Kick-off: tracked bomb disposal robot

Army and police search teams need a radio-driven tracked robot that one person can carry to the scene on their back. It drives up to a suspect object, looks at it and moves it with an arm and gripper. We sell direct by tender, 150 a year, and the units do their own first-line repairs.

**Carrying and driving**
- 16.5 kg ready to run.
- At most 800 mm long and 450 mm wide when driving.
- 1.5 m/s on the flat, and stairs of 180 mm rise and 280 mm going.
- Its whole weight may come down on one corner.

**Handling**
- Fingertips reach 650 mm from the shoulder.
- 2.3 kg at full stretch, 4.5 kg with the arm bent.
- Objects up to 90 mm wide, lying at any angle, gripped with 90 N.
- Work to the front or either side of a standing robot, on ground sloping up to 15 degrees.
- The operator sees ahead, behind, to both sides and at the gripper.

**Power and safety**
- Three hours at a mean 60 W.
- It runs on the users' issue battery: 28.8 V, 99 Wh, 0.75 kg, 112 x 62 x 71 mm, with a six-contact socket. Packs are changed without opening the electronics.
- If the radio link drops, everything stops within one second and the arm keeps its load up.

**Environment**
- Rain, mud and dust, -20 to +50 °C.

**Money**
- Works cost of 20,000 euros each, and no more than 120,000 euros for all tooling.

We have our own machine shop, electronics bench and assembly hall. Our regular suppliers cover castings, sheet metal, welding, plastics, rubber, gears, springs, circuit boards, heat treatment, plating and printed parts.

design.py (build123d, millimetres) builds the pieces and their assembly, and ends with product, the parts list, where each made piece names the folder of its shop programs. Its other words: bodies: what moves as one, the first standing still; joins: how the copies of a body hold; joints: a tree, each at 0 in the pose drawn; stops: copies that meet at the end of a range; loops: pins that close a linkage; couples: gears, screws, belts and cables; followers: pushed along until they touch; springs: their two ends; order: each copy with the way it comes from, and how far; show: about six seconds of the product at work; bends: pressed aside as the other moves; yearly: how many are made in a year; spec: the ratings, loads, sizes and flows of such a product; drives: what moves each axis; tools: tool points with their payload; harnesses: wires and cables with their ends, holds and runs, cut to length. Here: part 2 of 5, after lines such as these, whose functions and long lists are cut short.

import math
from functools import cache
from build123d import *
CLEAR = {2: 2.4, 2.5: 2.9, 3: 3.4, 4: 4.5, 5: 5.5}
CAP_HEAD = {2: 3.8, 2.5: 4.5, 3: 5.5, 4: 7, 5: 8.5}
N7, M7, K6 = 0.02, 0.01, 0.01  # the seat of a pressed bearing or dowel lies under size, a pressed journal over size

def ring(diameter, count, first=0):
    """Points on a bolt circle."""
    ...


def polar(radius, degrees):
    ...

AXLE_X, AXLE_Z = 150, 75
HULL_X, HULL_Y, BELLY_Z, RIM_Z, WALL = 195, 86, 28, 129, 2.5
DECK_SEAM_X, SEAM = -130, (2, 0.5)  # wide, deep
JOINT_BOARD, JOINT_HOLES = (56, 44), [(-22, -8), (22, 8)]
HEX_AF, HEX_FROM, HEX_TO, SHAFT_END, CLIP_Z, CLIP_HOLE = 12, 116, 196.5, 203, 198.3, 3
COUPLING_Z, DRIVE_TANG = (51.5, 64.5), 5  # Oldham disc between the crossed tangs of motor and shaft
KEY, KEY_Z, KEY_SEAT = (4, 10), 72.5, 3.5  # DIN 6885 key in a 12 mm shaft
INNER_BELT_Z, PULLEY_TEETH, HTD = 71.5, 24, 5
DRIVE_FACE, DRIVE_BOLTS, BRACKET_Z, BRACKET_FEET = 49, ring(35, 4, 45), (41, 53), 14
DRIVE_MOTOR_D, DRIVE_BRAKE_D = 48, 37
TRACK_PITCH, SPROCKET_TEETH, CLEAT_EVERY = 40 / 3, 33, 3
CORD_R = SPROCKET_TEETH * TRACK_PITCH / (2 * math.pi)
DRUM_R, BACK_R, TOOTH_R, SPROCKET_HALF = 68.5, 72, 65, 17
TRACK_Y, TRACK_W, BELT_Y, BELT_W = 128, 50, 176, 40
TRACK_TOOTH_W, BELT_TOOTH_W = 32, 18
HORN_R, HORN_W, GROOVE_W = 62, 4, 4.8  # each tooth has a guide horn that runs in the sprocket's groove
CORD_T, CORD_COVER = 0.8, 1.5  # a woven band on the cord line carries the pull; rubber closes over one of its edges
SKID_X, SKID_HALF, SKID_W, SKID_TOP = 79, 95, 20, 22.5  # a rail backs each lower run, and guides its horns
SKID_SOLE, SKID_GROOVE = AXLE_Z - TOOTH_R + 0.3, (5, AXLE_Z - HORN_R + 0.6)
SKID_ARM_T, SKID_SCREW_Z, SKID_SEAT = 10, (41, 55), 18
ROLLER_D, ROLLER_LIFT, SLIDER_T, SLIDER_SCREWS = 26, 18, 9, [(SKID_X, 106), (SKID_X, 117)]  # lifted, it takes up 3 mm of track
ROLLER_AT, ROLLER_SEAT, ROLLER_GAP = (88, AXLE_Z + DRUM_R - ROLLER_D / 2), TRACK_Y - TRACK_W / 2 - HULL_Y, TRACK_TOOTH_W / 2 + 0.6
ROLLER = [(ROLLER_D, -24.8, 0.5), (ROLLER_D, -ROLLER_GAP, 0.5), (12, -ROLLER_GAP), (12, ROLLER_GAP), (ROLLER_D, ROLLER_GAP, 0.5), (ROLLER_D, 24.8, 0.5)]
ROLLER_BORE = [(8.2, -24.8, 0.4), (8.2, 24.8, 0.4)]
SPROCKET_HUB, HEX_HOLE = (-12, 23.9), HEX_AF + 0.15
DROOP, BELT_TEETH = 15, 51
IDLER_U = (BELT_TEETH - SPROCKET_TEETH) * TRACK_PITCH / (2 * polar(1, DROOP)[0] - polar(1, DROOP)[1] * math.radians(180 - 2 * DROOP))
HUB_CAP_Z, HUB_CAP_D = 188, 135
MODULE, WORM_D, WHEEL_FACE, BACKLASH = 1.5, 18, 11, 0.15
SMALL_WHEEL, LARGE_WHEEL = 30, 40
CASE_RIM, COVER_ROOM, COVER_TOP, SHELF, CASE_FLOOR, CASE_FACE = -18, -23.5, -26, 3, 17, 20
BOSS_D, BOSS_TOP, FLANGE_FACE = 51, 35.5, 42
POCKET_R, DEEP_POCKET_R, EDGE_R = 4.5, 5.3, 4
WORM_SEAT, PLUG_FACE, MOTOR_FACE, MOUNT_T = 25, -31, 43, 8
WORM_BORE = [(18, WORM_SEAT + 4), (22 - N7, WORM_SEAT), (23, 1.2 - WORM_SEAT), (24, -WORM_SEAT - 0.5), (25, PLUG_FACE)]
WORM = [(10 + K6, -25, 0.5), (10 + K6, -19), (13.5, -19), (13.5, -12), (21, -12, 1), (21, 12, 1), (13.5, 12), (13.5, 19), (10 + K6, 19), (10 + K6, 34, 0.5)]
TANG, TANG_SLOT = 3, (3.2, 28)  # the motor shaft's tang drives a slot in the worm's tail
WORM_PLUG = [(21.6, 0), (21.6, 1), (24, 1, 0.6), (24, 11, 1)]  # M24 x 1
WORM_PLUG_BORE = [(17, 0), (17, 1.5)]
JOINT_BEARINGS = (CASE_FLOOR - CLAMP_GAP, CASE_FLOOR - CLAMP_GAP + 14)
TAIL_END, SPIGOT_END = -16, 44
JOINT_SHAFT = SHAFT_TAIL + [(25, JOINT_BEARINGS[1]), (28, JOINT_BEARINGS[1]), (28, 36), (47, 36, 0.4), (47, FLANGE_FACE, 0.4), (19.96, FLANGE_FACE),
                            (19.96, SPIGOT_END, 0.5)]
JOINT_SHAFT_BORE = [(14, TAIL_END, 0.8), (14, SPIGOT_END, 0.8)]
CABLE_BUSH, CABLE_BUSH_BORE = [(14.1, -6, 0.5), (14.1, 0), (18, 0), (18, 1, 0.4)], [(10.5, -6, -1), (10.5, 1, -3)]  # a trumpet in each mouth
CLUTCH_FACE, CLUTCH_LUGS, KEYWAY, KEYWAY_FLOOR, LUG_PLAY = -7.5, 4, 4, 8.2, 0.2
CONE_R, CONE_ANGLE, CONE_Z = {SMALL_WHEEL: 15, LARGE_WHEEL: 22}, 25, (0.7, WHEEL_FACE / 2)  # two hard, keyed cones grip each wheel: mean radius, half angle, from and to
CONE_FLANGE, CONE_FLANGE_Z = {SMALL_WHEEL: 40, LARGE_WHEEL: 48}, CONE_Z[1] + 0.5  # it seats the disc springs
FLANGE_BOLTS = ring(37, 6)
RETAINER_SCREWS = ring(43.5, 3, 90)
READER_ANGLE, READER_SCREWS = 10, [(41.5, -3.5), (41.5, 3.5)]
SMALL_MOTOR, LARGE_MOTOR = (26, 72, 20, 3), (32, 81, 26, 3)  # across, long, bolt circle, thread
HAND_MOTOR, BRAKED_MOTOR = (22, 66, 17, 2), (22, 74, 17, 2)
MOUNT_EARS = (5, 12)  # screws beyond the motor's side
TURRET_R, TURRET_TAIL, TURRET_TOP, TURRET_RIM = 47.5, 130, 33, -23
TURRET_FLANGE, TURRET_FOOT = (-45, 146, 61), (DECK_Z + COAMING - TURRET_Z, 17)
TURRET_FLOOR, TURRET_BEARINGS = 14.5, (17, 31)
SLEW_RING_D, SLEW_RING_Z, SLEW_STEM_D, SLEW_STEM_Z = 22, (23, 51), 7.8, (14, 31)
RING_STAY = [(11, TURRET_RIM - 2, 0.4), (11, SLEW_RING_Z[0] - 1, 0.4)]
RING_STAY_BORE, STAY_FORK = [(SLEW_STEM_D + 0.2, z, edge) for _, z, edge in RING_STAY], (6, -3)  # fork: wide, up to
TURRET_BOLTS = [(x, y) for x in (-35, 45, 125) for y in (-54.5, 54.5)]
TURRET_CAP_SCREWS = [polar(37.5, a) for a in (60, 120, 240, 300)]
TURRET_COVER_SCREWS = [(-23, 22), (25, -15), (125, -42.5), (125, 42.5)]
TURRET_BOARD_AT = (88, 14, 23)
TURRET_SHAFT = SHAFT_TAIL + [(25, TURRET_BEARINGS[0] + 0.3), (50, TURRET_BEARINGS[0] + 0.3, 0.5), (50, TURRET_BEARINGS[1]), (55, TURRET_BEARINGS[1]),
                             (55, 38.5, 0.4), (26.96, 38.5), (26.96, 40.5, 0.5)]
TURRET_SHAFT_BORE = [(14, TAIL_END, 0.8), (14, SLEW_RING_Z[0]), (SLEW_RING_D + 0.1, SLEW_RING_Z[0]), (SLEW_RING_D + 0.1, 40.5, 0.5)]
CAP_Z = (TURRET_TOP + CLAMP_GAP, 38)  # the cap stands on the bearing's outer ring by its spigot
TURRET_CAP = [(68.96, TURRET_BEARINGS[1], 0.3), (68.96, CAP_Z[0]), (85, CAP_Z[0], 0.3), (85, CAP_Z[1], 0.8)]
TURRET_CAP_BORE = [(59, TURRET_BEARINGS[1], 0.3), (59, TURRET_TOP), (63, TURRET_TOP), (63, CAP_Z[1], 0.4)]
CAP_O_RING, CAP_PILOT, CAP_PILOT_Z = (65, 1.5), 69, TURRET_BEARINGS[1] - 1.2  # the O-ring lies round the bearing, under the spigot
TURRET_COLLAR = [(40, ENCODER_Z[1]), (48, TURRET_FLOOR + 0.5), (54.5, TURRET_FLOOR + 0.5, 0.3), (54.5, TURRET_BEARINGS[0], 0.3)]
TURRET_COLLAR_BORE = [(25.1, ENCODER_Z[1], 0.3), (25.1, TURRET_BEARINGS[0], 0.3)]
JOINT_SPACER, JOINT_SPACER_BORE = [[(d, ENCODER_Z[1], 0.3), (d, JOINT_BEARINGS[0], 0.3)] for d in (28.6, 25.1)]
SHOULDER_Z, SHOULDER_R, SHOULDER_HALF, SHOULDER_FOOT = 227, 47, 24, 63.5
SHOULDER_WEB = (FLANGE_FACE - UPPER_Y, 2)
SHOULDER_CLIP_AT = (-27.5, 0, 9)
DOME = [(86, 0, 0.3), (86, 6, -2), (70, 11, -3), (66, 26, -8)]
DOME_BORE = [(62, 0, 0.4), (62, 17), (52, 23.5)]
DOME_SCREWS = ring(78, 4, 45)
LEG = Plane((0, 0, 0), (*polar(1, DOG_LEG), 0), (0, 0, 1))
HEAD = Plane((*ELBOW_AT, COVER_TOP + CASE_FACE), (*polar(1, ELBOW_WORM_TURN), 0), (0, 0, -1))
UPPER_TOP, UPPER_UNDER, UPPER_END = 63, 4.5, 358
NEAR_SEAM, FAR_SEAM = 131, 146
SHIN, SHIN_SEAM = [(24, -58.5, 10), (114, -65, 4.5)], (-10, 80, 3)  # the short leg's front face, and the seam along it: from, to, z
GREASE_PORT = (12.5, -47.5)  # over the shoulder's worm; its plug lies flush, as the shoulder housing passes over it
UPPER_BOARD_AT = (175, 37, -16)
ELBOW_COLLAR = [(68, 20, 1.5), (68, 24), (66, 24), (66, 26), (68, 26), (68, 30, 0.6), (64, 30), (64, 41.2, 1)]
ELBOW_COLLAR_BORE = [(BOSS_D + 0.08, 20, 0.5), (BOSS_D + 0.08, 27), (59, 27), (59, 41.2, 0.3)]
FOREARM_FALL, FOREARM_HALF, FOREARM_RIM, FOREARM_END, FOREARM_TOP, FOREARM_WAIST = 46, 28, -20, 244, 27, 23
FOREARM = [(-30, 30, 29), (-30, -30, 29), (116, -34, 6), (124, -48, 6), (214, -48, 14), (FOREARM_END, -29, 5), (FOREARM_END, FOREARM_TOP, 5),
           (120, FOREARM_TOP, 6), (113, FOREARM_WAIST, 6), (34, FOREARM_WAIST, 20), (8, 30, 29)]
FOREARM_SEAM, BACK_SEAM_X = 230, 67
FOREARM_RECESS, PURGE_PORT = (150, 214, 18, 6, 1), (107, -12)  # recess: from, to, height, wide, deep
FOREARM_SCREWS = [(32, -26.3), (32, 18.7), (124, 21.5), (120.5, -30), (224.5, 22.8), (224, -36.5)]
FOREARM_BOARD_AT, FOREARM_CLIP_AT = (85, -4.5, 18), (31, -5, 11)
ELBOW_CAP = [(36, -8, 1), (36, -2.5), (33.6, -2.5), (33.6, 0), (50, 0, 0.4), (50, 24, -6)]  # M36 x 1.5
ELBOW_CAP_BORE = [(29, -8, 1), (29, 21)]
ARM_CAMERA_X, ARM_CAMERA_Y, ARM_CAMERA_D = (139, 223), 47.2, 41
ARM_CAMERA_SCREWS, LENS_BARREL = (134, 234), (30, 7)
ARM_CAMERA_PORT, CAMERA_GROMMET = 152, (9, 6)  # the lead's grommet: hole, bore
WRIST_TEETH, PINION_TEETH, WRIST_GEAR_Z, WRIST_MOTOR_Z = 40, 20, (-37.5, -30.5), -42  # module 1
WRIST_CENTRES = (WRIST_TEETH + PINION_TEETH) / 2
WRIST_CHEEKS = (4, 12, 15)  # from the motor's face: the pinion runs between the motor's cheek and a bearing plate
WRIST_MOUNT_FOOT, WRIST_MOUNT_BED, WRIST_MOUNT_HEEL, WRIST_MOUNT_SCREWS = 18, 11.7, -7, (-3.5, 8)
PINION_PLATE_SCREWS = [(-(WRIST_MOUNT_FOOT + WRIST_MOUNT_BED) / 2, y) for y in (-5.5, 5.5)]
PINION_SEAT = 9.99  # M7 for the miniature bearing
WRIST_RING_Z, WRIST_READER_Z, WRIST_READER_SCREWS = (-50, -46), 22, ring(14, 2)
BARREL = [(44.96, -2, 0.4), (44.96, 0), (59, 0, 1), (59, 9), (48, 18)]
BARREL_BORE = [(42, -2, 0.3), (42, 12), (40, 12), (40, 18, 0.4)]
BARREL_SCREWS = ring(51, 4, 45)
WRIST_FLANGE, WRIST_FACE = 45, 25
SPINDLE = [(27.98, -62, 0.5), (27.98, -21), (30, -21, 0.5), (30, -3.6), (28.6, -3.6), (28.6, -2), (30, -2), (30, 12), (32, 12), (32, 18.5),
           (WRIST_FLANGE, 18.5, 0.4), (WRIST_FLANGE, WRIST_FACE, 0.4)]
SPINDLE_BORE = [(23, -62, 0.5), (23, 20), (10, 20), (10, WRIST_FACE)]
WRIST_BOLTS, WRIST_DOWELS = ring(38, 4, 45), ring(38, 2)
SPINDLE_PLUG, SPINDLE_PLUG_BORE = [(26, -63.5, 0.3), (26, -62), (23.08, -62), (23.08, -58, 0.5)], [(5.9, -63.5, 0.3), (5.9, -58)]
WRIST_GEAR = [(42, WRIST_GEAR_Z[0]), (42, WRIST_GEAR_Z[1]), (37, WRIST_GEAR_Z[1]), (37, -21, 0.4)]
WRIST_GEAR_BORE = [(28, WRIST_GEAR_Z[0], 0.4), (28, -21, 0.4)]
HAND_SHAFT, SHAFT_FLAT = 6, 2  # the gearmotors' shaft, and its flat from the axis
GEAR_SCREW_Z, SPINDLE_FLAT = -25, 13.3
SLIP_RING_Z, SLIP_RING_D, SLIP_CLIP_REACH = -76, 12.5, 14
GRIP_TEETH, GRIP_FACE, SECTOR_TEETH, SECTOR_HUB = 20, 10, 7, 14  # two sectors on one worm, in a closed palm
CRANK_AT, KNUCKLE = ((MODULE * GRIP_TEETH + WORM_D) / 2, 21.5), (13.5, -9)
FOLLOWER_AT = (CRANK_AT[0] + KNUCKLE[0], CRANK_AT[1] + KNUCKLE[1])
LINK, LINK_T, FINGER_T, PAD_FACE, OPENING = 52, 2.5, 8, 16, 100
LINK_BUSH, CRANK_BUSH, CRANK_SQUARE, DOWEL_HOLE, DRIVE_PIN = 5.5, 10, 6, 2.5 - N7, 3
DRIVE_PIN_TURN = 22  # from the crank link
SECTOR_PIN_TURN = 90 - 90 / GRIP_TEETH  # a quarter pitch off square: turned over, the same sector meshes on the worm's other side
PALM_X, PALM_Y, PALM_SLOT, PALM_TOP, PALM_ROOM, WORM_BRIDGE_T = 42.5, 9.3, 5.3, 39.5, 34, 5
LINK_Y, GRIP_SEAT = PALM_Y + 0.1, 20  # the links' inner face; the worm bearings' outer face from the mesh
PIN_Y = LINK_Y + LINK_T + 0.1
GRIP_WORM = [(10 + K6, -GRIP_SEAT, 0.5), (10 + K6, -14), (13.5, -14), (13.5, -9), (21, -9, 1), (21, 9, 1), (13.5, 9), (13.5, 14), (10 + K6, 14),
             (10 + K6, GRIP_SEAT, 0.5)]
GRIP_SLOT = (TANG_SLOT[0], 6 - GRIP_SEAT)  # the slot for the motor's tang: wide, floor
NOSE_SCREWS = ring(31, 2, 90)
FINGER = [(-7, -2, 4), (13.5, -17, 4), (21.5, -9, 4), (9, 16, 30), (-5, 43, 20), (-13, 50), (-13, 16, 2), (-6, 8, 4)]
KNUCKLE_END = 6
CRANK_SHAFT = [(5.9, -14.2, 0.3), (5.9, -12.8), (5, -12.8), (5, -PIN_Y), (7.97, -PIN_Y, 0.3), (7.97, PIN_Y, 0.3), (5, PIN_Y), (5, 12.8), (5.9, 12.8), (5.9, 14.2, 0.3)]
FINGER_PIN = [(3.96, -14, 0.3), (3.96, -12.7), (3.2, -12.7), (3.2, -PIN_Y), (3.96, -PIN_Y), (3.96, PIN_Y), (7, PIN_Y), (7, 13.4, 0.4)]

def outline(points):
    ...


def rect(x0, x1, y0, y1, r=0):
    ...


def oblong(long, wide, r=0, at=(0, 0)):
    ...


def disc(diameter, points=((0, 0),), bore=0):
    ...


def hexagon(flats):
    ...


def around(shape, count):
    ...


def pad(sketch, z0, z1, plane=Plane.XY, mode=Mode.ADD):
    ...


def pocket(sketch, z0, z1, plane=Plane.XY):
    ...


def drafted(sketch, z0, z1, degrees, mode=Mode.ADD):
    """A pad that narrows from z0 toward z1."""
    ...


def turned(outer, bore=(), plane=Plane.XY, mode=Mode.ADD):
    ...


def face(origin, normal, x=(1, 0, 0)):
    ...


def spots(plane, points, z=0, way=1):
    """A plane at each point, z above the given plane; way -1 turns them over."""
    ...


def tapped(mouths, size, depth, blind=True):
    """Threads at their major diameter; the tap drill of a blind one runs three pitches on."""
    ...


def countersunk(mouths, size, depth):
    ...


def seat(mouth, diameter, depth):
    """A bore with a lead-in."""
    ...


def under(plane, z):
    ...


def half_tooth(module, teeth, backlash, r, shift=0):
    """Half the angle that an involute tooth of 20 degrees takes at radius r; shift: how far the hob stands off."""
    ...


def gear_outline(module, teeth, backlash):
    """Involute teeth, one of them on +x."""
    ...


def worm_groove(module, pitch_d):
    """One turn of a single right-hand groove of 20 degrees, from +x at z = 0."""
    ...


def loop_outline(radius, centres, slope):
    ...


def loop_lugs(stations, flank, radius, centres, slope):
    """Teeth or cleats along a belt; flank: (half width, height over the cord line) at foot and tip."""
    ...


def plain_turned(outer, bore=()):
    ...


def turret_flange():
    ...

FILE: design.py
def make_sprocket(broached=True):
    h, (short, long), web, groove, wall = SPROCKET_HALF, SPROCKET_HUB, 1.2, GROOVE_W / 2, 2
    root, floor = TOOTH_R - 0.3, HORN_R - 0.3
    rim = [(9.4, web), (floor - wall, web), (floor - wall + 0.1, groove + wall), (root - wall - 0.3, groove + wall), (root - wall, h), (DRUM_R - 0.3, h),
           (DRUM_R, groove), (floor, groove)]
    gap = outline([(root, -2.6), (DRUM_R + 1, -4.9), (DRUM_R + 1, 4.9), (root, 2.6)])
    hollow = outline([(root - wall - 1, -2.6), (DRUM_R - 2.3, -1), (DRUM_R - 2.3, 1), (root - wall - 1, 2.6)]).rotate(Axis.Z, 180 / SPROCKET_TEETH)
    with BuildPart() as sprocket:
        revolve(Plane.XZ * outline([(0, long), (9, long), *rim, *[(r, -z) for r, z in rim[::-1]], (9.2, short), (0, short)]), Axis.Z)
        for side in (1, -1):
            drafted(around(gap, SPROCKET_TEETH), side * h, side * groove, 1, Mode.SUBTRACT)
            drafted(around(hollow, SPROCKET_TEETH), side * h, side * (groove + wall), 1, Mode.SUBTRACT)  # cored teeth and ribs
            drafted(around(rect(8, floor - 0.5, -0.9, 0.9), 6), side * web, side * 9, 1)
        pocket(disc(30, ring(78, 6, 30)), -web, web)
        if broached:
            pocket(hexagon(HEX_HOLE), short, long)
        else:
            drafted(hexagon(HEX_AF - 0.1), short, long, 0.6, Mode.SUBTRACT)
    return sprocket.part


def make_hub_cap():
    r = HUB_CAP_D / 2
    with BuildPart() as cap:
        revolve(Plane.XZ * outline([(0, 0), (9.2, 0), (9.4, 6.8, 0.8), (r - 2.3, 6.8), (r - 2.2, 5.2), (r, 5.2), (r - 0.05, 9, 2), (0, 9)]), Axis.Z)
        pocket(hexagon(HEX_HOLE), 0, 9)
    return cap.part


def cord_band(width, centres, slope):
    with BuildPart() as band:
        pad(loop_outline(CORD_R + CORD_T / 2, centres, slope) - loop_outline(CORD_R - CORD_T / 2, centres, slope), -width / 2, width / 2 - CORD_COVER)
    return band.part


def rubber_track(width, tooth_width, centres, slope, teeth, first):
    stations = [(k + first) * TRACK_PITCH for k in range(teeth)]
    cleats = loop_lugs(stations[::CLEAT_EVERY], [(3.2, BACK_R - 0.6 - CORD_R), (2, AXLE_Z - CORD_R)], CORD_R, centres, slope)
    lugs = loop_lugs(stations, [(3.8, DRUM_R + 0.6 - CORD_R), (2, TOOTH_R - CORD_R)], CORD_R, centres, slope)
    horns = loop_lugs(stations, [(1.9, TOOTH_R + 0.6 - CORD_R), (1.2, HORN_R - CORD_R)], CORD_R, centres, slope)
    with BuildPart() as track:
        pad(loop_outline(BACK_R, centres, slope) - loop_outline(DRUM_R, centres, slope) + cleats, -width / 2, width / 2)
        pad(lugs, -tooth_width / 2, tooth_width / 2)
        pad(horns, -HORN_W / 2, HORN_W / 2)
        add(cord_band(width, centres, slope), mode=Mode.SUBTRACT)
    return track.part


def make_main_track():
    return rubber_track(TRACK_W, TRACK_TOOTH_W, 2 * AXLE_X, 0, SPROCKET_TEETH + round(4 * AXLE_X / TRACK_PITCH), 0)


def make_extender_belt():
    return rubber_track(BELT_W, BELT_TOOTH_W, IDLER_U, DROOP, BELT_TEETH, (180 - DROOP) * SPROCKET_TEETH / 360 % 1)


def make_skid_rail():
    side = [(SKID_HALF, SKID_TOP), (SKID_HALF, 16, 2), (SKID_HALF - 12, SKID_SOLE, 15)]
    with BuildPart() as rail:
        pad(outline(side + [(-x, *rest) for x, *rest in side[::-1]]), -SKID_W / 2, SKID_W / 2)
        pocket(oblong(2 * SKID_HALF, SKID_GROOVE[0]), -SKID_GROOVE[1], 0, Plane.XZ)
        pocket(disc(CLEAR[4], ring(2 * SKID_X, 2)), -SKID_TOP, 0, Plane.XZ)
        pocket(disc(8, ring(2 * SKID_X, 2)), -SKID_SEAT, 0, Plane.XZ)
    return rail.part


def make_skid_arm():  # x runs outward from the hull's wall
    reach, top = TRACK_Y - HULL_Y, SKID_SCREW_Z[1] + 5
    with BuildPart() as arm:
        pad(outline([(0, SKID_TOP), (reach + 8, SKID_TOP), (reach + 8, 29, 3), (SKID_ARM_T, 33.5, 3.2), (SKID_ARM_T, top, 1), (0, top)]), -SKID_ARM_T / 2, SKID_ARM_T / 2)
        pocket(disc(CLEAR[4], [(z, 0) for z in SKID_SCREW_Z]), 0, SKID_ARM_T, Plane.YZ)
        tapped([face((reach, SKID_TOP, 0), (0, -1, 0))], 4, 10, blind=False)
    return arm.part


def make_roller_slider():
    (x, low), (_, high), (u, v) = *SLIDER_SCREWS, ROLLER_AT
    foot, slot = low - ROLLER_LIFT - 6, CLEAR[4] / 2
    with BuildPart() as slider:
        pad(outline([(x - 5.5, foot, 5), (x + 5.5, foot, 5), (x + 5.5, high, POCKET_R), (u + 7, v - 6, 6), (u + 7, v + 7, 7), (x - 5.5, v + 7, 7)]), 0, SLIDER_T)
        pad(disc(13, [ROLLER_AT]), SLIDER_T, ROLLER_SEAT)
        pocket(rect(x - slot, x + slot, low - ROLLER_LIFT - slot, high + slot, slot), 0, SLIDER_T)
        tapped(spots(Plane.XY, [ROLLER_AT], ROLLER_SEAT), 6, ROLLER_SEAT, blind=False)
    return slider.part


def make_track_roller():
    return plain_turned(ROLLER, ROLLER_BORE)


# ======== Worm joints
def centres(teeth):
    return (MODULE * teeth + WORM_D) / 2


def mount_screws(teeth, motor):
    return [(MOTOR_FACE - MOUNT_T / 2, motor[0] / 2 + ear - centres(teeth)) for ear in MOUNT_EARS]


def worm_frame(joint, teeth):
    """z along the worm toward its motor, x toward the wheel."""
    return face(joint.from_local_coords((0, -centres(teeth), 0)), joint.x_dir, joint.y_dir)


def turn(plane, degrees):
    return Plane(plane.location * Location((0, 0, 0), (0, 0, degrees)))


def gear_rooms(teeth, motor):
    """The deep pockets of a gearcase (wheel, worm, encoder head, motor), and the shallow one over the shelf between them."""
    y, half = -centres(teeth), motor[0] / 2 + 0.5
    deep = (disc(wheel_rim(teeth) + 1) + rect(-17, 17, y - 11.8, 0, POCKET_R) + rect(0, 36.5, -5, 17, POCKET_R)
            + rect(WORM_SEAT + 2, MOTOR_FACE + motor[1] + 5, y - half, y + half, POCKET_R))
    return deep, rect(30, 54, y, 6, POCKET_R) + rect(15, 47, -5, 17, POCKET_R)


def gearcase(joint, teeth, motor, rim, floor=CASE_FLOOR):
    """Pockets, worm bore and tapped holes that the three worm joints share."""
    deep, shallow = gear_rooms(teeth, motor)
    worm = worm_frame(joint, teeth)
    pocket(deep, rim, floor, joint)
    pocket(shallow, rim, SHELF, joint)
    for diameter, end in WORM_BORE:
        pocket(disc(diameter), -48, end, worm)
    tapped(spots(joint, mount_screws(teeth, motor), SHELF, -1), 3, 6)
    tapped(spots(turn(joint, READER_ANGLE), READER_SCREWS, SHELF, -1), 3, 6)


def output_boss(joint):
    """Seats for two 71805 bearings and a 28 x 35 x 4 seal."""
    turned([(BOSS_D, CASE_FACE), (BOSS_D, BOSS_TOP)], plane=joint)
    seat(under(joint, CASE_FLOOR), 37, JOINT_BEARINGS[1] - CASE_FLOOR)
    pocket(disc(35), CASE_FLOOR, BOSS_TOP, joint)
    tapped(spots(joint, RETAINER_SCREWS, CASE_FLOOR, -1), 2.5, BOSS_TOP - CASE_FLOOR, blind=False)


def board_posts(board, height):
    pad(disc(5.5, JOINT_HOLES), -height, 0, board)
    tapped(spots(board, JOINT_HOLES), 2.5, 5.5)


def clip_post(top, height):
    pad(disc(7), -height, 0, top)
    tapped([top], 3, 6)


def worm_thread(module, pitch_d, turns):
    groove = worm_groove(module, pitch_d)
    for k in range(-turns, turns):
        add(groove.moved(Location((0, 0, k * math.pi * module))), mode=Mode.SUBTRACT, clean=False)


def make_joint_worm():
    with BuildPart() as worm:
        turned(WORM, plane=turn(Plane.XY, 90))
        pocket(oblong(TANG_SLOT[0], 12), TANG_SLOT[1], WORM[-1][1])
        worm_thread(MODULE, WORM_D, 3)
    return worm.part


def wheel_rim(teeth):
    return MODULE * (teeth + 2) + 2


def throat(z):
    """How far the worm's tip stands back from the wheel, z off the wheel's middle plane."""
    tip = WORM_D / 2 + MODULE
    return tip - math.sqrt(tip ** 2 - z ** 2)


def wheel_twist(teeth, z):
    return math.degrees(2 * z / (WORM_D * teeth))


def tooth_gap(teeth, z):
    pitch, shift = MODULE * teeth / 2, throat(z)
    root, top = pitch - 1.25 * MODULE + shift, pitch + MODULE + 0.5 + 0.85 * shift
    flank = [polar(r, 180 / teeth - half_tooth(MODULE, teeth, BACKLASH, r, shift)) for r in [root + (top - root) * k / 4 for k in range(5)]]
    other = [(x, -y) for x, y in flank]
    with BuildSketch() as gap:
        with BuildLine():
            Spline(*other)
            ThreePointArc(other[-1], (top + 0.3, 0), flank[-1])
            Spline(*flank[::-1])
            Line(flank[0], other[0])
        make_face()
    return turn(Plane.XY.offset(z), 180 / teeth + wheel_twist(teeth, z)) * gap.sketch


def worm_wheel(teeth, width):
    """A throated wheel: its teeth wrap the worm, and touch it along lines."""
    sections = [tooth_gap(teeth, k * (width + 0.4) / 4) for k in range(-2, 3)]
    with BuildPart() as gap:
        loft(sections)
    with BuildPart() as wheel:
        Cylinder(wheel_rim(teeth) / 2, width)
        Torus(centres(teeth), WORM_D / 2 - MODULE, mode=Mode.SUBTRACT)
        with PolarLocations(0, teeth):
            add(gap.part, mode=Mode.SUBTRACT)
    return wheel.part


def taper(teeth, *heights):
    return [(round(2 * (CONE_R[teeth] + (abs(z) - sum(CONE_Z) / 2) * math.tan(math.radians(CONE_ANGLE))), 3), z) for z in heights]


WHEEL_BORE = {teeth: taper(teeth, -CONE_Z[1], -0.3, 0.3, CONE_Z[1]) for teeth in CONE_R}
SMALL_CONE, LARGE_CONE = [taper(teeth, CONE_Z[0], CONE_FLANGE_Z) + [(d, CONE_FLANGE_Z), (d, -CLUTCH_FACE)] for teeth, d in CONE_FLANGE.items()]


def clutch_wheel(teeth):
    toothed = worm_wheel(teeth, WHEEL_FACE)
    with BuildPart() as wheel:
        add(toothed)
        turned(WHEEL_BORE[teeth], mode=Mode.SUBTRACT)
    return wheel.part


def make_small_worm_wheel():
    return clutch_wheel(SMALL_WHEEL)


def make_large_worm_wheel():
    return clutch_wheel(LARGE_WHEEL)


def make_worm_plug():
    with BuildPart() as plug:
        turned(WORM_PLUG, WORM_PLUG_BORE)
        pocket(disc(3.2, ring(14, 2)), 8, 11)  # for a pin spanner
    return plug.part


def clutch_keyways():
    groove = rect(-KEYWAY / 2, KEYWAY / 2, TAIL_END - KEYWAY, KEYWAY / 2 - CLUTCH_FACE, KEYWAY / 2)
    for k in range(CLUTCH_LUGS):
        angle = k * 360 / CLUTCH_LUGS
        pocket(groove, KEYWAY_FLOOR, 13, face((0, 0, 0), (*polar(1, angle), 0), (*polar(1, angle + 90), 0)))


def make_joint_shaft():
    with BuildPart() as shaft:
        turned(JOINT_SHAFT, JOINT_SHAFT_BORE)
        clutch_keyways()
        tapped(spots(Plane.XY, FLANGE_BOLTS, FLANGE_FACE), 4, 6, blind=False)
    return shaft.part


def make_turret_shaft():
    with BuildPart() as shaft:
        turned(TURRET_SHAFT, TURRET_SHAFT_BORE)
        clutch_keyways()
        pocket(disc(CLEAR[4], FLANGE_BOLTS), TURRET_BEARINGS[0], 39)
        pocket(disc(8, FLANGE_BOLTS), TURRET_BEARINGS[0], 30)
    return shaft.part


def make_cable_bush():
    return plain_turned(CABLE_BUSH, CABLE_BUSH_BORE)


def make_joint_spacer():
    return plain_turned(JOINT_SPACER, JOINT_SPACER_BORE)


def make_turret_collar():
    return plain_turned(TURRET_COLLAR, TURRET_COLLAR_BORE)


def make_bearing_retainer():
    with BuildPart() as retainer:
        pad(disc(50, bore=33.5), 0, 1.5)
        pocket(disc(CLEAR[2.5], RETAINER_SCREWS), 0, 1.5)
    return retainer.part


def lugged_bore():
    half = (KEYWAY - LUG_PLAY) / 2
    return disc(20) - around(rect(KEYWAY_FLOOR + LUG_PLAY, 11, -half, half), CLUTCH_LUGS)


def clutch_cone(profile):
    with BuildPart() as cone:
        turned(profile)
        pocket(lugged_bore(), 0, -CLUTCH_FACE)
    return cone.part


def make_clutch_cone():
    return clutch_cone(SMALL_CONE)


def make_large_clutch_cone():
    return clutch_cone(LARGE_CONE)


def motor_mount(motor):
    half, back = motor[0] / 2, MOTOR_FACE - MOUNT_T
    with BuildPart() as mount:
        pad(outline([(-half, -half, 3), (half, -half, 3), (half, SHELF - 7, 1.6), (half + 15.5, SHELF - 7, 1), (half + 15.5, SHELF),
                     (half - 1.2, SHELF, 1.6), (half - 1.2, half, 2), (-half, half, 3)]), back, MOTOR_FACE)
        seat(Plane.XY.offset(MOTOR_FACE), 14, 3)
        pocket(disc(11), back, MOTOR_FACE)
        countersunk(spots(Plane.XY, ring(motor[2], 4, 45), back, -1), 3, MOUNT_T)
        pocket(disc(CLEAR[3], [(half + ear, MOTOR_FACE - MOUNT_T / 2) for ear in MOUNT_EARS]), -SHELF, 7 - SHELF, Plane.XZ)
    return mount.part


def make_small_motor_mount():
    return motor_mount(SMALL_MOTOR)


def make_large_motor_mount():
    return motor_mount(LARGE_MOTOR)


# ======== Turret and shoulder
TURRET_BOARD = face(TURRET_BOARD_AT, (0, 0, -1))
SHOULDER_CLIP = face(SHOULDER_CLIP_AT, (0, 0, 1), (0, 1, 0))


def turret_underside():
    r = TURRET_R
    return outline([(PLUG_FACE, -r, 3), (TURRET_TAIL, -r, 3), (TURRET_TAIL, r, 3), (42, r, 6), (30, 29, 6), (PLUG_FACE, 29, 12)])


def turret_hump():
    r = TURRET_R
    return outline([(-r, -r, r), (TURRET_TAIL, -r, 10), (TURRET_TAIL, r, 10), (-r, r, r)])


def make_turret_housing():
    inner, end, r = TURRET_R - WALL, TURRET_TAIL - WALL, DEEP_POCKET_R
    bay = outline([(27.5, -inner, r), (end, -inner, 15), (end, inner, 15), (43.5, inner, 6), (31.5, 26.5, r), (36, 17, r), (46, 17, 2), (46, -18, 2),
                   (35, -18, r), (27.5, -29, r)])
    with BuildPart() as housing:
        pad(turret_hump(), TURRET_FOOT[1], TURRET_TOP)
        fillet(housing.edges().group_by(Axis.Z)[-1], EDGE_R)
        pad(turret_flange(), *TURRET_FOOT)
        pad(turret_underside(), TURRET_RIM, TURRET_FOOT[0])
        gearcase(Plane.XY, SMALL_WHEEL, SMALL_MOTOR, TURRET_RIM, TURRET_FLOOR)
        pocket(bay, TURRET_RIM, TURRET_TOP - WALL)
        pocket(rect(0, 50, 0, 29 - WALL, r), TURRET_RIM, SHELF)
        board_posts(TURRET_BOARD, TURRET_TOP - WALL - TURRET_BOARD_AT[2])
        seat(Plane.XY.offset(TURRET_TOP), CAP_PILOT, TURRET_TOP - CAP_PILOT_Z)
        seat(Plane.XY.offset(CAP_PILOT_Z), 65, CAP_PILOT_Z - TURRET_BEARINGS[0])  # two 50 x 65 x 7 bearings
        pocket(disc(58), TURRET_FLOOR, TURRET_BEARINGS[0])
        tapped(spots(Plane.XY, TURRET_CAP_SCREWS, TURRET_TOP), 3, 6.5)
        tapped(spots(Plane.XY, TURRET_COVER_SCREWS, TURRET_RIM, -1), 3, 6)
        pocket(disc(CLEAR[5], TURRET_BOLTS), *TURRET_FOOT)
    return housing.part


TURRET_PORT = (62, 30)  # the arm's lead leaves here


def make_turret_cover():
    with BuildPart() as cover:
        pad(turret_underside(), 0, 1.5)
        pocket(disc(CLEAR[3], TURRET_COVER_SCREWS) + disc(20, [TURRET_PORT]), 0, 1.5)
        pocket(around(rect(-4.9, 4.9, STAY_FORK[0] / 2, RING_STAY[0][0] / 2 + 0.2, 0.3), 2), 0, 1.5)  # for the stay's prongs
    return cover.part


def make_slip_ring_stay():
    with BuildPart() as stay:
        turned(RING_STAY, RING_STAY_BORE)
        pocket(oblong(12, STAY_FORK[0]), RING_STAY[0][1], STAY_FORK[1])
    return stay.part


def make_turret_cap():
    with BuildPart() as cap:
        turned(TURRET_CAP, TURRET_CAP_BORE)
        countersunk(spots(Plane.XY, TURRET_CAP_SCREWS, CAP_Z[1]), 3, CAP_Z[1] - CAP_Z[0])
    return cap.part


def shoulder_outline():
    with BuildSketch() as sketch:
        Circle(SHOULDER_R)
        add(rect(-32, 32, -SHOULDER_FOOT, 0, 3.5))
        fillet([v for v in vertices() if abs(abs(v.X) - 32) < 0.01 and v.Y > -50], 10)
    return sketch.sketch


def make_shoulder_housing():
    foot = face((0, -SHOULDER_FOOT, 0), (0, -1, 0))
    with BuildPart() as housing:
        pad(shoulder_outline(), -SHOULDER_HALF, SHOULDER_HALF)
        fillet(housing.edges().group_by(Axis.Z)[0] + housing.edges().group_by(Axis.Z)[-1], 3)
        with BuildSketch(Plane.XY.offset(SHOULDER_WEB[1])):  # room for the cable's loop
            Circle(41.5)
            with Locations(*DOME_SCREWS):
                Circle(4.5, mode=Mode.SUBTRACT)
            fillet([v for v in vertices() if abs(v.Y) > 1 and math.hypot(v.X, v.Y) > 41.4], POCKET_R)
        extrude(amount=SHOULDER_HALF, mode=Mode.SUBTRACT)
        pocket(rect(-10, 10, -40.5, -29, POCKET_R), -9, SHOULDER_HALF)
        pocket(outline([(-43, -26.5, 25), (43, -26.5, 25), (43, 43, 43), (-43, 43, 43)]), -SHOULDER_HALF, SHOULDER_WEB[0])
        pocket(rect(-27, 27, -49, -10, 8.5), -SHOULDER_HALF, -12)
        seat(under(Plane.XY, SHOULDER_WEB[0]), 20, 6)
        pocket(disc(CLEAR[4], FLANGE_BOLTS), *SHOULDER_WEB)
        clip_post(SHOULDER_CLIP, SHOULDER_CLIP_AT[2] - SHOULDER_WEB[1])
        seat(foot, 27, 2.5)
        pocket(disc(SLEW_RING_D + 0.5), -13, 0, foot)
        pocket(disc(14), -27, 0, foot)
        tapped(spots(foot, FLANGE_BOLTS), 4, 9)
        tapped(spots(Plane.XY, DOME_SCREWS, SHOULDER_HALF), 3, 7.5)
    return housing.part


def make_shoulder_dome():
    with BuildPart() as dome:
        turned(DOME, DOME_BORE)
        pocket(disc(CLEAR[3], DOME_SCREWS), 0, 4)
        pocket(disc(6, DOME_SCREWS), 4, 26)
    return dome.part


# ======== Upper arm
UPPER_BOARD = face(UPPER_BOARD_AT, (0, 0, 1))


def seen_from(frame, *points):
    """Outline points given in a joint's frame, in the upper arm's."""
    return [(*tuple(frame.from_local_coords((x, y, 0)))[:2], *r) for x, y, *r in points]


SHOULDER_COVER_SCREWS = seen_from(LEG, (-18, 32), (-35, -11), (31, 26), (108, -59.8), (118, -8))
ELBOW_COVER_SCREWS = seen_from(HEAD, (-30, -4), (25, -15), (52, 17.5)) + [(150, 9.5), (126.5, 55)]


def upper_arm_outline():
    return outline(seen_from(LEG, (82, 0, 15), (18, 42, 40), (-42, 42, 41), (-42, -14, 40), (-32, -53.5, 5), (8, -53.5, 10), *SHIN)
                   + [(135.5, UPPER_UNDER, 4.5)] + seen_from(HEAD, (133, -47.5, 40), (76, -47.5, 8.5), (70, -50.5, 6), (-42, -47.5, 20))
                   + [(UPPER_END, UPPER_TOP, 37), (131, UPPER_TOP, 25)])


def upper_arm_skin():
    pad(upper_arm_outline(), COVER_TOP, CASE_FACE)
    fillet(edges().group_by(Axis.Z)[0] + edges().group_by(Axis.Z)[-1], EDGE_R)


def shin_face():
    """On the short leg's front: x runs up it, y is the arm's z."""
    low, high = [LEG.from_local_coords((x, y, 0)) for x, y, _ in SHIN]
    return face(low, (high - low).cross(LEG.z_dir), high - low)


def cable_channel():
    """From the shoulder gear along its motor to the knee."""
    r = POCKET_R
    return outline(seen_from(LEG, (45, -40, r), (45, 20, r), (81, -3, 6), (106, -5, r), (113, -12.5, 3), (123, -12.5, 3), (130, -7.5, r))
                   + [(FAR_SEAM - 3, UPPER_TOP - 3, r), (FAR_SEAM - 3, 22, r)])


def board_bay():
    r, top = POCKET_R, UPPER_TOP - WALL
    return outline([(132, top, r), (132, 51, 3), (126.5, 47.5, r), (144.5, 14, r), (154, 14, 3), (159, UPPER_UNDER + WALL, r), (215, UPPER_UNDER + WALL, r)]
                   + seen_from(HEAD, (45, -30, r), (45, 12.5, r), (57, 12.5, 3)) + [(264, top, r)])

def make_upper_arm():
    near_rim = HEAD.origin.Z - CASE_RIM
    with BuildPart() as arm:
        upper_arm_skin()
        pocket(rect(-80, FAR_SEAM, -90, 90), COVER_TOP, CASE_RIM)  # each cover lies in a step
        pocket(rect(NEAR_SEAM, 400, -250, 50), near_rim, CASE_FACE, LEG)
        gearcase(LEG, LARGE_WHEEL, LARGE_MOTOR, CASE_RIM)
        gearcase(HEAD, SMALL_WHEEL, SMALL_MOTOR, CASE_RIM)
        for first in (52, 131):  # the wall round the shoulder's wheel is relieved between the cover's screws
            pocket(outline([(0, 0)] + [(*polar(39.5, first + 18 * k), r) for k, r in enumerate((POCKET_R, 20, 20, POCKET_R))]), CASE_RIM, CASE_FLOOR, LEG)
        pocket(cable_channel(), CASE_RIM, 0)
        pocket(outline([(45, -40, POCKET_R), (45, 20, POCKET_R), (81, -3, 6), (106, -5, POCKET_R), (113, -12.5, POCKET_R), (113, -40, POCKET_R)]), 0, CASE_FLOOR, LEG)
        pocket(board_bay(), COVER_TOP + 3, near_rim)
        board_posts(UPPER_BOARD, UPPER_BOARD_AT[2] - COVER_TOP - 3)
        output_boss(LEG)
        output_boss(HEAD)
        tapped(spots(Plane.XY, SHOULDER_COVER_SCREWS, CASE_RIM, -1), 3, 7)
        tapped(spots(Plane.XY, ELBOW_COVER_SCREWS, near_rim), 3, 7)
        tapped(spots(LEG, [GREASE_PORT], CASE_FACE), 5, CASE_FACE - CASE_FLOOR, blind=False)
        (start, end, z), half = SHIN_SEAM, SEAM[0] / 2
        pocket(rect(start - half, end + half, z - half, z + half, half) + rect(end - half, end + half, COVER_TOP, z), -SEAM[1], 0, shin_face())
    return arm.part


def cover_holes(points, rim, way):
    """Counterbored holes for M3 cap screws in a cover 8 thick."""
    for diameter, start in ((CLEAR[3], 0), (6, 4)):
        pocket(disc(diameter, points), *sorted((rim + way * start, rim + way * 8)))


def make_shoulder_cover():
    deep, shallow = gear_rooms(LARGE_WHEEL, LARGE_MOTOR)
    with BuildPart() as cover:
        upper_arm_skin()
        pad(rect(-80, FAR_SEAM - 0.2, -90, 90), COVER_TOP, CASE_RIM, mode=Mode.INTERSECT)
        pocket(deep + shallow, COVER_ROOM, CASE_RIM, LEG)
        pocket(cable_channel(), COVER_ROOM, CASE_RIM)
        cover_holes(SHOULDER_COVER_SCREWS, CASE_RIM, -1)
    return cover.part


def make_elbow_cover():
    deep, shallow = gear_rooms(SMALL_WHEEL, SMALL_MOTOR)
    rim = HEAD.origin.Z - CASE_RIM
    with BuildPart() as cover:
        upper_arm_skin()
        pad(rect(NEAR_SEAM + 0.2, 400, -250, 50), rim, CASE_FACE, LEG, Mode.INTERSECT)
        pocket(deep + shallow, COVER_ROOM, CASE_RIM, HEAD)
        pocket(board_bay(), rim, HEAD.origin.Z - COVER_ROOM)
        cover_holes(ELBOW_COVER_SCREWS, rim, 1)
    return cover.part


def make_elbow_collar():
    return plain_turned(ELBOW_COLLAR, ELBOW_COLLAR_BORE)


# ======== Forearm and wrist
FOREARM_BOARD, FOREARM_CLIP = face(FOREARM_BOARD_AT, (0, 0, -1)), face(FOREARM_CLIP_AT, (0, 0, -1))
WRIST = face((FOREARM_END, 0, 0), (1, 0, 0), (0, 0, -1))
FOREARM_BACK = face((0, FOREARM_TOP, 0), (0, 1, 0))
WRIST_MOUNT_AT = [(FOREARM_END + WRIST_MOTOR_Z + z, -WRIST_CENTRES) for z in WRIST_MOUNT_SCREWS]
WRIST_READER = face((FOREARM_END + sum(WRIST_RING_Z) / 2, 0, WRIST_READER_Z), (0, 0, -1))
SLIP_CLIP_AT, SLIP_SHELF = (FOREARM_END + SLIP_RING_Z, SLIP_CLIP_REACH), SLIP_RING_D / 2 + 1.2


def forearm_skin():
    pad(outline(FOREARM), -FOREARM_HALF, FOREARM_HALF)
    fillet(edges().group_by(Axis.Z)[0] + edges().group_by(Axis.Z)[-1], EDGE_R)


def forearm_room():
    r, top = DEEP_POCKET_R, FOREARM_TOP - WALL
    return outline([(38, 20.5, r), (38, -29, r), (111, -31, r), (117, -25, 2), (125.5, -25, 2), (125.5, -45.5, r), (213, -45.5, r), (220, -41.3, r),
                    (220, -32, 2), (226, -28, r), (226, 19.8, r), (219.5, 19.8, 2), (216, top, r), (144, top, r), (139, 14, 2),
                    (120, 14, 2), (115, 20.5, r)])


def make_forearm():
    floor, r = FOREARM_HALF - 3, DEEP_POCKET_R
    with BuildPart() as arm:
        forearm_skin()
        pocket(rect(-40, FOREARM_SEAM, -60, 40), -FOREARM_HALF, FOREARM_RIM)
        pocket(disc(53) + rect(0, 50, -20, 13, r), FOREARM_RIM, floor - 2)
        pocket(forearm_room(), FOREARM_RIM, floor)
        x, top = SLIP_CLIP_AT[0], FOREARM_TOP - WALL  # posts for the slip ring's clip and the wrist motor
        pad(outline([(x - 11, top + 1), (x - 11, top), (x - 5, top, r), (x - 5, -5, 3), (x + 5, -5, 3), (x + 5, top, r), (x + 11, top), (x + 11, top + 1)]), SLIP_SHELF, floor)
        x = FOREARM_END + WRIST_MOTOR_Z + WRIST_MOUNT_HEEL - 1
        pad(outline([(x - 6, -46.5), (x - 6, -45.5), (x, -45.5, r), (x, -20, 2), (226, -20, r), (226, -14), (227, -14), (227, -38), (213, -46.5)]), WRIST_MOUNT_FOOT, floor)
        pad(oblong(20, 10, 3), WRIST_READER_Z - floor, 0, WRIST_READER)
        tapped(spots(WRIST_READER, WRIST_READER_SCREWS), 2, 3.6)
        board_posts(FOREARM_BOARD, floor - FOREARM_BOARD_AT[2])
        clip_post(FOREARM_CLIP, floor - 2 - FOREARM_CLIP_AT[2])
        tapped(spots(Plane.XY, [SLIP_CLIP_AT], SLIP_SHELF, -1), 4, 7.5)
        pocket(disc(CLEAR[3], WRIST_MOUNT_AT), WRIST_MOUNT_FOOT, FOREARM_HALF)
        pocket(disc(6, WRIST_MOUNT_AT), 22, FOREARM_HALF)
        tapped(spots(Plane.XY, FOREARM_SCREWS, FOREARM_RIM, -1), 3, 7)
        seat(Plane.XY.offset(FOREARM_HALF), 20, 6)
        pocket(disc(CLEAR[4], FLANGE_BOLTS), floor - 2, FOREARM_HALF)
        seat(WRIST, 45, 2)
        pocket(disc(39), -24, 0, WRIST)
        tapped(spots(WRIST, BARREL_SCREWS), 3, 7.5)
        tapped(spots(FOREARM_BACK, [(x, 0) for x in ARM_CAMERA_SCREWS]), 3, 6.5)
        pocket(disc(CAMERA_GROMMET[0], [(ARM_CAMERA_PORT, 0)]), -4, 0, FOREARM_BACK)
        tapped(spots(FOREARM_BACK, [PURGE_PORT], FOREARM_WAIST - FOREARM_TOP), 3, WALL, blind=False)  # for the leak test
        pocket(oblong(SEAM[0], 2 * SEAM[1], 0, (BACK_SEAM_X, FOREARM_WAIST)), FOREARM_RIM, FOREARM_HALF)
        start, end, y, wide, deep = FOREARM_RECESS
        pocket(rect(start, end, y - wide / 2, y + wide / 2, wide / 2), FOREARM_HALF - deep, FOREARM_HALF)
    return arm.part


def make_forearm_cover():
    with BuildPart() as cover:
        forearm_skin()
        pad(rect(-40, FOREARM_SEAM - 0.2, -60, 40), -FOREARM_HALF, FOREARM_RIM, mode=Mode.INTERSECT)
        pocket(forearm_room(), WALL - FOREARM_HALF, FOREARM_RIM)
        pocket(disc(36), -FOREARM_HALF, FOREARM_RIM)  # M36 x 1.5 for the elbow cap
        cover_holes(FOREARM_SCREWS, FOREARM_RIM, -1)
    return cover.part


def make_elbow_cap():
    return plain_turned(ELBOW_CAP, ELBOW_CAP_BORE)


def make_camera_housing():
    back, front = ARM_CAMERA_X
    axis = face((0, ARM_CAMERA_Y, 0), (1, 0, 0), (0, 1, 0))
    with BuildPart() as housing:
        turned([(ARM_CAMERA_D, back, -4), (ARM_CAMERA_D, front, 1)], plane=axis)
        pad(rect(back + 2, front - 2, -11, 11, 3), 0, 6, FOREARM_BACK)
        pad(rect(ARM_CAMERA_SCREWS[0] - 5, ARM_CAMERA_SCREWS[1] + 5, -6, 6, 5), 0, 3, FOREARM_BACK)
        pocket(rect(back - 20, front + 20, -30, 30), -5, 0, FOREARM_BACK)
        seat(axis.offset(front), 34.3, 60)
        pocket(disc(31), back + 3, front, axis)
        pocket(disc(CAMERA_GROMMET[0] + 4, [(ARM_CAMERA_PORT, 0)]), 0, 10, FOREARM_BACK)
        pocket(disc(CLEAR[3], [(x, 0) for x in ARM_CAMERA_SCREWS]), 0, 3, FOREARM_BACK)
    return housing.part


def make_wrist_barrel():
    with BuildPart() as barrel:
        turned(BARREL, BARREL_BORE)
        pocket(disc(CLEAR[3], BARREL_SCREWS), 0, 10)
        pocket(disc(6, BARREL_SCREWS), 10, 18)
    return barrel.part


def make_wrist_spindle():
    motor = ring(HAND_MOTOR[2], 4, 45)
    with BuildPart() as spindle:
        turned(SPINDLE, SPINDLE_BORE)
        tapped(spots(Plane.XY, WRIST_BOLTS, WRIST_FACE), 3, 6.5, blind=False)
        pocket(disc(DOWEL_HOLE, WRIST_DOWELS), 18.5, WRIST_FACE)
        pocket(disc(CLEAR[2], motor), 20, WRIST_FACE)
        pocket(disc(4.2, motor), 22.5, WRIST_FACE)
        pocket(oblong(20, 6.4, 0, (0, GEAR_SCREW_Z)), SPINDLE_FLAT, 15, Plane.YZ)
    return spindle.part


def make_spindle_plug():
    return plain_turned(SPINDLE_PLUG, SPINDLE_PLUG_BORE)


def make_wrist_gear():
    with BuildPart() as gear:
        turned(WRIST_GEAR, WRIST_GEAR_BORE)
        pocket(disc(WRIST_TEETH + 6) - gear_outline(1, WRIST_TEETH, 0.06), *WRIST_GEAR_Z)
        pocket(disc(4, [(0, GEAR_SCREW_Z)]), 0, 20, Plane.YZ)
    return gear.part


def flatted_bore():
    return disc(HAND_SHAFT + 0.02) - rect(SHAFT_FLAT + 0.02, 4, -3, 3)


def make_wrist_pinion():
    with BuildPart() as pinion:
        pad(gear_outline(1, PINION_TEETH, 0.06) - flatted_bore(), *WRIST_GEAR_Z)
    return pinion.part


def wrist_mount_outline(foot):
    return outline([(-foot, -9.5), (9.5, -9.5, 3), (9.5, 9.5, 3), (-foot, 9.5)])


def make_wrist_motor_mount():
    near, far, _ = WRIST_CHEEKS
    bolts = ring(HAND_MOTOR[2], 4, 45)
    with BuildPart() as mount:
        pad(wrist_mount_outline(WRIST_MOUNT_FOOT), WRIST_MOUNT_HEEL, far)
        for z0, z1 in ((WRIST_MOUNT_HEEL, 0), (near, far)):
            pocket(rect(-WRIST_MOUNT_BED, 10, -10, 10), z0, z1)
        seat(under(Plane.XY, 0), 10, near)
        pocket(disc(CLEAR[2], bolts), 0, near)
        pocket(disc(4.2, bolts), near - 2, near)
        tapped(spots(Plane.YZ, [(0, z) for z in WRIST_MOUNT_SCREWS], -WRIST_MOUNT_FOOT, -1), 3, 7, blind=False)
        tapped(spots(Plane.XY, PINION_PLATE_SCREWS, far), 3, 6.5)
    return mount.part


def make_pinion_plate():  # it finds its place on the shaft before its screws are tightened
    _, far, end = WRIST_CHEEKS
    with BuildPart() as plate:
        pad(wrist_mount_outline(WRIST_MOUNT_FOOT - 0.2), far, end)
        seat(Plane.XY.offset(end), PINION_SEAT, end - far)
        pocket(disc(CLEAR[3], PINION_PLATE_SCREWS), far, end)
    return plate.part


# ======== Gripper
def palm_outline(reach):
    half = [(reach, -PALM_Y, 1.5), (reach, PALM_Y, 1.5), (12, PALM_Y, POCKET_R), (3.5, 19.5, 3), (-3.5, 19.5, 3), (-12, PALM_Y, POCKET_R)]
    return outline(half + [(-x, -y, r) for x, y, r in half])


def make_gripper_palm():
    with BuildPart() as palm:
        with BuildSketch():
            Circle(WRIST_FLANGE / 2)
            Rectangle(2 * PALM_X - 4, 2 * PALM_Y)
            fillet([v for v in vertices() if abs(v.X) < WRIST_FLANGE / 2], POCKET_R)
        extrude(amount=4)
        pad(palm_outline(PALM_X), 0, PALM_TOP)
        pocket(oblong(2 * PALM_ROOM, 2 * PALM_SLOT, 4.2), 6.5, PALM_TOP)
        pocket(around(rect(12.5, PALM_ROOM, -PALM_SLOT, PALM_SLOT, 4.2), 2), 3.5, PALM_TOP)
        seat(Plane.XY.offset(PALM_TOP), 22, PALM_TOP - 6)
        pocket(disc(22 - N7), CRANK_AT[1] - GRIP_SEAT, 6)
        for side in (1, -1):
            pocket(outline([(side * (PALM_ROOM + 2), PALM_TOP), (side * PALM_X, PALM_TOP), (side * PALM_X, FOLLOWER_AT[1] + 2)]), -15, 15, Plane.XZ)
            pocket(disc(CRANK_BUSH, [(side * CRANK_AT[0], CRANK_AT[1])]) + disc(4, [(side * FOLLOWER_AT[0], FOLLOWER_AT[1])]), -PALM_Y, PALM_Y, Plane.XZ)
        pocket(disc(17) + disc(CLEAR[3], WRIST_BOLTS) + disc(2.55, WRIST_DOWELS), 0, 4)
        tapped(spots(Plane.XY, NOSE_SCREWS, PALM_TOP), 3, 8)
    return palm.part


def make_worm_bridge():  # it shuts the palm, and bears on the worm's front bearing
    bearing = CRANK_AT[1] + GRIP_SEAT - PALM_TOP
    with BuildPart() as bridge:
        pad(palm_outline(PALM_ROOM + 2), 0, WORM_BRIDGE_T)
        pocket(around(rect(16, 40, -12, 12), 2), WALL, WORM_BRIDGE_T)
        seat(under(Plane.XY, 0), 22, bearing)
        pocket(disc(17), bearing, bearing + 0.5)
        pocket(disc(CLEAR[3], NOSE_SCREWS), 0, WORM_BRIDGE_T)
    return bridge.part


def make_gripper_worm():
    with BuildPart() as worm:
        turned(GRIP_WORM, plane=turn(Plane.XY, 90))
        pocket(oblong(GRIP_SLOT[0], 12), -GRIP_SEAT, GRIP_SLOT[1])
        worm_thread(MODULE, WORM_D, 3)
    return worm.part


def sector_outline():
    half = 180 * SECTOR_TEETH / GRIP_TEETH
    with BuildSketch() as sketch:
        Circle(SECTOR_HUB / 2)
        add(outline([(0, 0), polar(25, -half), (25, 0), polar(25, half)]))
        fillet([v for v in vertices() if abs(v.Y) > 1 and math.hypot(v.X, v.Y) < SECTOR_HUB], 3.2)
    return sketch.sketch


def make_finger_wheel():
    toothed, half = worm_wheel(GRIP_TEETH, GRIP_FACE), GRIP_FACE / 2
    with BuildPart() as sector:
        add(toothed)
        pocket(disc(60) - sector_outline() + disc(8), -half, half)
        pocket(disc(DRIVE_PIN - N7), -12, 12, face((0, 0, 0), (*polar(1, SECTOR_PIN_TURN), 0), (0, 0, 1)))
    return sector.part


def make_crank_shaft():
    with BuildPart() as shaft:
        turned(CRANK_SHAFT)
        for end in (Plane.XY, under(Plane.XY, 0)):
            pocket(disc(10) - oblong(CRANK_SQUARE - 0.03, CRANK_SQUARE - 0.03), LINK_Y, PIN_Y, end)
        pocket(disc(DRIVE_PIN), -5, 5, face((0, 0, 0), (*polar(1, DRIVE_PIN_TURN), 0), (0, 0, 1)))
    return shaft.part


def link(half, root_hole):
    with BuildPart() as bar:
        pad(rect(-half, LINK + half, -half, half, half) - root_hole - disc(LINK_BUSH, [(LINK, 0)]), -LINK_T / 2, LINK_T / 2)
    return bar.part


def make_crank_link():
    return link(6.5, oblong(CRANK_SQUARE, CRANK_SQUARE))


def make_finger_link():
    return link(4.5, disc(LINK_BUSH))


def make_finger():
    with BuildPart() as finger:
        pad(outline(FINGER), -PALM_Y, PALM_Y)
        for side in (Plane.XY, face((0, 0, 0), (0, 0, -1), (-1, 0, 0))):
            pocket(rect(-25, 25, KNUCKLE_END, 55), FINGER_T / 2, PALM_Y, side)
        pocket(disc(4, [(0, 0), KNUCKLE]), -PALM_Y, PALM_Y)
    return finger.part


def make_finger_pad():  # its last rib lies at the finger's tip
    back, tip = FINGER[5]
    ribs = [(x, tip - 31 + 4 * k + dy) for k in range(8) for x, dy in ((1 - PAD_FACE, 0), (-PAD_FACE, 1), (-PAD_FACE, 3))]
    with BuildPart() as rubber:
        pad(outline([(back, tip - 31), *ribs, (back, tip)]), -FINGER_T / 2, FINGER_T / 2)
    return rubber.part


def make_finger_pin():
    return plain_turned(FINGER_PIN)


# ======== Bought parts
@cache
def make_screw(name):
    standard, size = name.split(" M")
    d, length = [float(n) for n in size.split("x")]
    shank = [(d, -length, 0.12 * d)]
    head = {"ISO4762": [(d, 0), (CAP_HEAD[d], 0), (CAP_HEAD[d], d, 0.1 * d)],
            "ISO7380": [(d, 0), (1.9 * d, 0), (1.9 * d, 0.09 * d), (1.55 * d, 0.33 * d), (0.8 * d, 0.55 * d)],
            "ISO10642": [(d, -0.62 * d), (2.24 * d, 0)],
            "ISO4026": [(d, 0)]}[standard]
    with BuildPart() as screw:
        turned(shank + head)
        pocket(hexagon((0.8 if standard == "ISO4762" else 0.55) * d), head[-1][1] - 0.45 * d, head[-1][1])
    return screw.part


def make_ring(bore, outside, z0, z1):
    return plain_turned([(outside, z0), (outside, z1)], [(bore, z0), (bore, z1)] if bore else ())


def make_inner_ring(bore, outside, width):
    return make_ring(bore, bore + 0.32 * (outside - bore), 0, width)


def make_outer_ring(bore, outside, width):
    inside = bore + 0.36 * (outside - bore)
    return plain_turned([(outside, 0, 0.3), (outside, width, 0.3)], [(inside, 0), (inside, width)])


def make_seal(bore, outside, width):
    heel, jacket = bore + 0.3 * (outside - bore), outside + 0.2  # the rubber jacket is oversize, DIN 3760
    return plain_turned([(jacket, 0, 0.3), (jacket, width, 0.3)], [(heel, 0), (bore, 0.4 * width), (bore, 0.6 * width), (heel, width)])


def make_o_ring(bore, cord):
    with BuildPart() as seal:
        Torus((bore + cord) / 2, cord / 2)
    return seal.part


def make_nut(thread, flats, height):
    with BuildPart() as nut:
        pad(hexagon(flats) - disc(thread), 0, height)
    return nut.part


def make_snap_ring(groove, outside, thick):
    with BuildPart() as clip:
        pad(disc(outside, bore=groove) - outline([(0, 0), polar(outside, -40), polar(outside, 40)]), 0, thick)
    return clip.part


def make_key():
    with BuildPart() as key:
        pad(oblong(*KEY, KEY[0] / 2, (0, KEY_Z)), KEY_SEAT, KEY_SEAT + KEY[0], Plane.YZ)
    return key.part


R_CLIP_D = 2.5  # wire diameter
R_CLIP_L = 45  # length overall
R_CLIP_PIN = 12  # diameter of the pin that the drawn clip sits on


def make_r_clip_clip():
    grip = (R_CLIP_PIN + R_CLIP_D) / 2 + 0.05  # the wire's middle, round the pin
    loop, bend = 2.4 * R_CLIP_D, 2 * R_CLIP_D
    # the bends before and behind the pin have their centres at (-x, y) and (x, y); the loop's is at (back, loop)
    y = 3.2 * R_CLIP_D
    x = math.sqrt((grip + bend) ** 2 - y ** 2)
    back = -x - math.sqrt((bend + loop) ** 2 - (y - loop) ** 2)
    f, g = loop / (loop + bend), grip / (grip + bend)
    tip = R_CLIP_L + back - loop - R_CLIP_D / 2
    with BuildPart() as clip:
        with BuildLine() as wire:
            Line((tip, 0), (back, 0))
            a = TangentArc((back, 0), (back + f * (-x - back), loop + f * (y - loop)), tangent=(-1, 0))
            b = TangentArc(a @ 1, (-g * x, g * y), tangent=a % 1)
            c = TangentArc(b @ 1, (g * x, g * y), tangent=b % 1)
            TangentArc(c @ 1, (x + 0.77 * bend, y - 0.64 * bend), tangent=c % 1)  # the lip
        with BuildSketch(Plane((tip, 0, 0), z_dir=(-1, 0, 0))):
            Circle(R_CLIP_D / 2)
        sweep(path=wire.line)
        chamfer(clip.faces().filter_by(Plane.YZ).sort_by(Axis.X)[-1].edges(), 0.2 * R_CLIP_D)
    return clip.part


PULLEY_R = PULLEY_TEETH * HTD / (2 * math.pi)


def make_pulley():
    r = PULLEY_R - 0.57
    with BuildPart() as pulley:
        turned([(42, INNER_BELT_Z - 6.5), (42, INNER_BELT_Z + 6.5)], [(12, INNER_BELT_Z - 6.5, 0.4), (12, INNER_BELT_Z + 6.5, 0.4)])
        pocket(disc(44, bore=2 * r) + around(rect(r - 2.16, r + 1, -1.65, 1.65), PULLEY_TEETH), INNER_BELT_Z - 5.5, INNER_BELT_Z + 5.5)
        pocket(rect(0, 7.8, -KEY[0] / 2, KEY[0] / 2), INNER_BELT_Z - 6.5, INNER_BELT_Z + 6.5)
        pocket(disc(4, [(0, KEY_Z)]), 0, 22, Plane.YZ)
    return pulley.part


def make_inner_belt():
    stations = [k * HTD for k in range(PULLEY_TEETH + 4 * AXLE_X // HTD)]
    with BuildPart() as belt:
        pad(loop_outline(PULLEY_R + 1.17, 2 * AXLE_X, 0) - loop_outline(PULLEY_R - 0.57, 2 * AXLE_X, 0)
            + loop_lugs(stations, [(1.7, -0.2), (0.9, -2.5)], PULLEY_R, 2 * AXLE_X, 0), -4.5, 4.5)
    return belt.part


def make_drive_motor():
    with BuildPart() as motor:  # brake, brushless motor, gearhead, pilot
        turned([(DRIVE_BRAKE_D, -107, 1), (DRIVE_BRAKE_D, -93), (DRIVE_MOTOR_D, -93, 1), (DRIVE_MOTOR_D, -42, 1), (42, -42), (42, 0), (28, 0), (28, 2)])
        pocket(disc(12.1), -8, 2)
        tapped(spots(Plane.XY, DRIVE_BOLTS), 3, 7, blind=False)
    return motor.part


def make_drive_motor_shaft():
    root = COUPLING_Z[0] - DRIVE_FACE
    with BuildPart() as shaft:
        turned([(12, -8), (12, root + DRIVE_TANG, 0.5)])
        pocket(disc(14) - oblong(DRIVE_TANG, 16), root - 0.2, root + DRIVE_TANG)
    return shaft.part


def make_gearmotor(motor, pilot, shaft):
    across, long, circle, thread = motor
    with BuildPart() as case:
        turned([(across - 1, -long, 1), (across - 1, -0.48 * long), (across, -0.48 * long), (across, 0), (pilot, 0), (pilot, 2, 0.3)])
        pocket(disc(shaft + 0.1), -6, 2)
        tapped(spots(Plane.XY, ring(circle, 4, 45)), thread, 5.5, blind=False)
    return case.part


def make_tang_shaft(diameter, slot_floor):
    tip = slot_floor - 0.5
    with BuildPart() as shaft:
        turned([(diameter, -6), (diameter, tip, 0.4)])
        pocket(disc(10) - oblong(TANG, 12), tip - 6, tip)
    return shaft.part


def make_flat_shaft():
    with BuildPart() as shaft:
        turned([(HAND_SHAFT - 0.02, -6), (HAND_SHAFT - 0.02, 15.5, 0.3)])
        pocket(rect(SHAFT_FLAT, 4, -3, 3), WRIST_GEAR_Z[0] - WRIST_MOTOR_Z, 16)
    return shaft.part
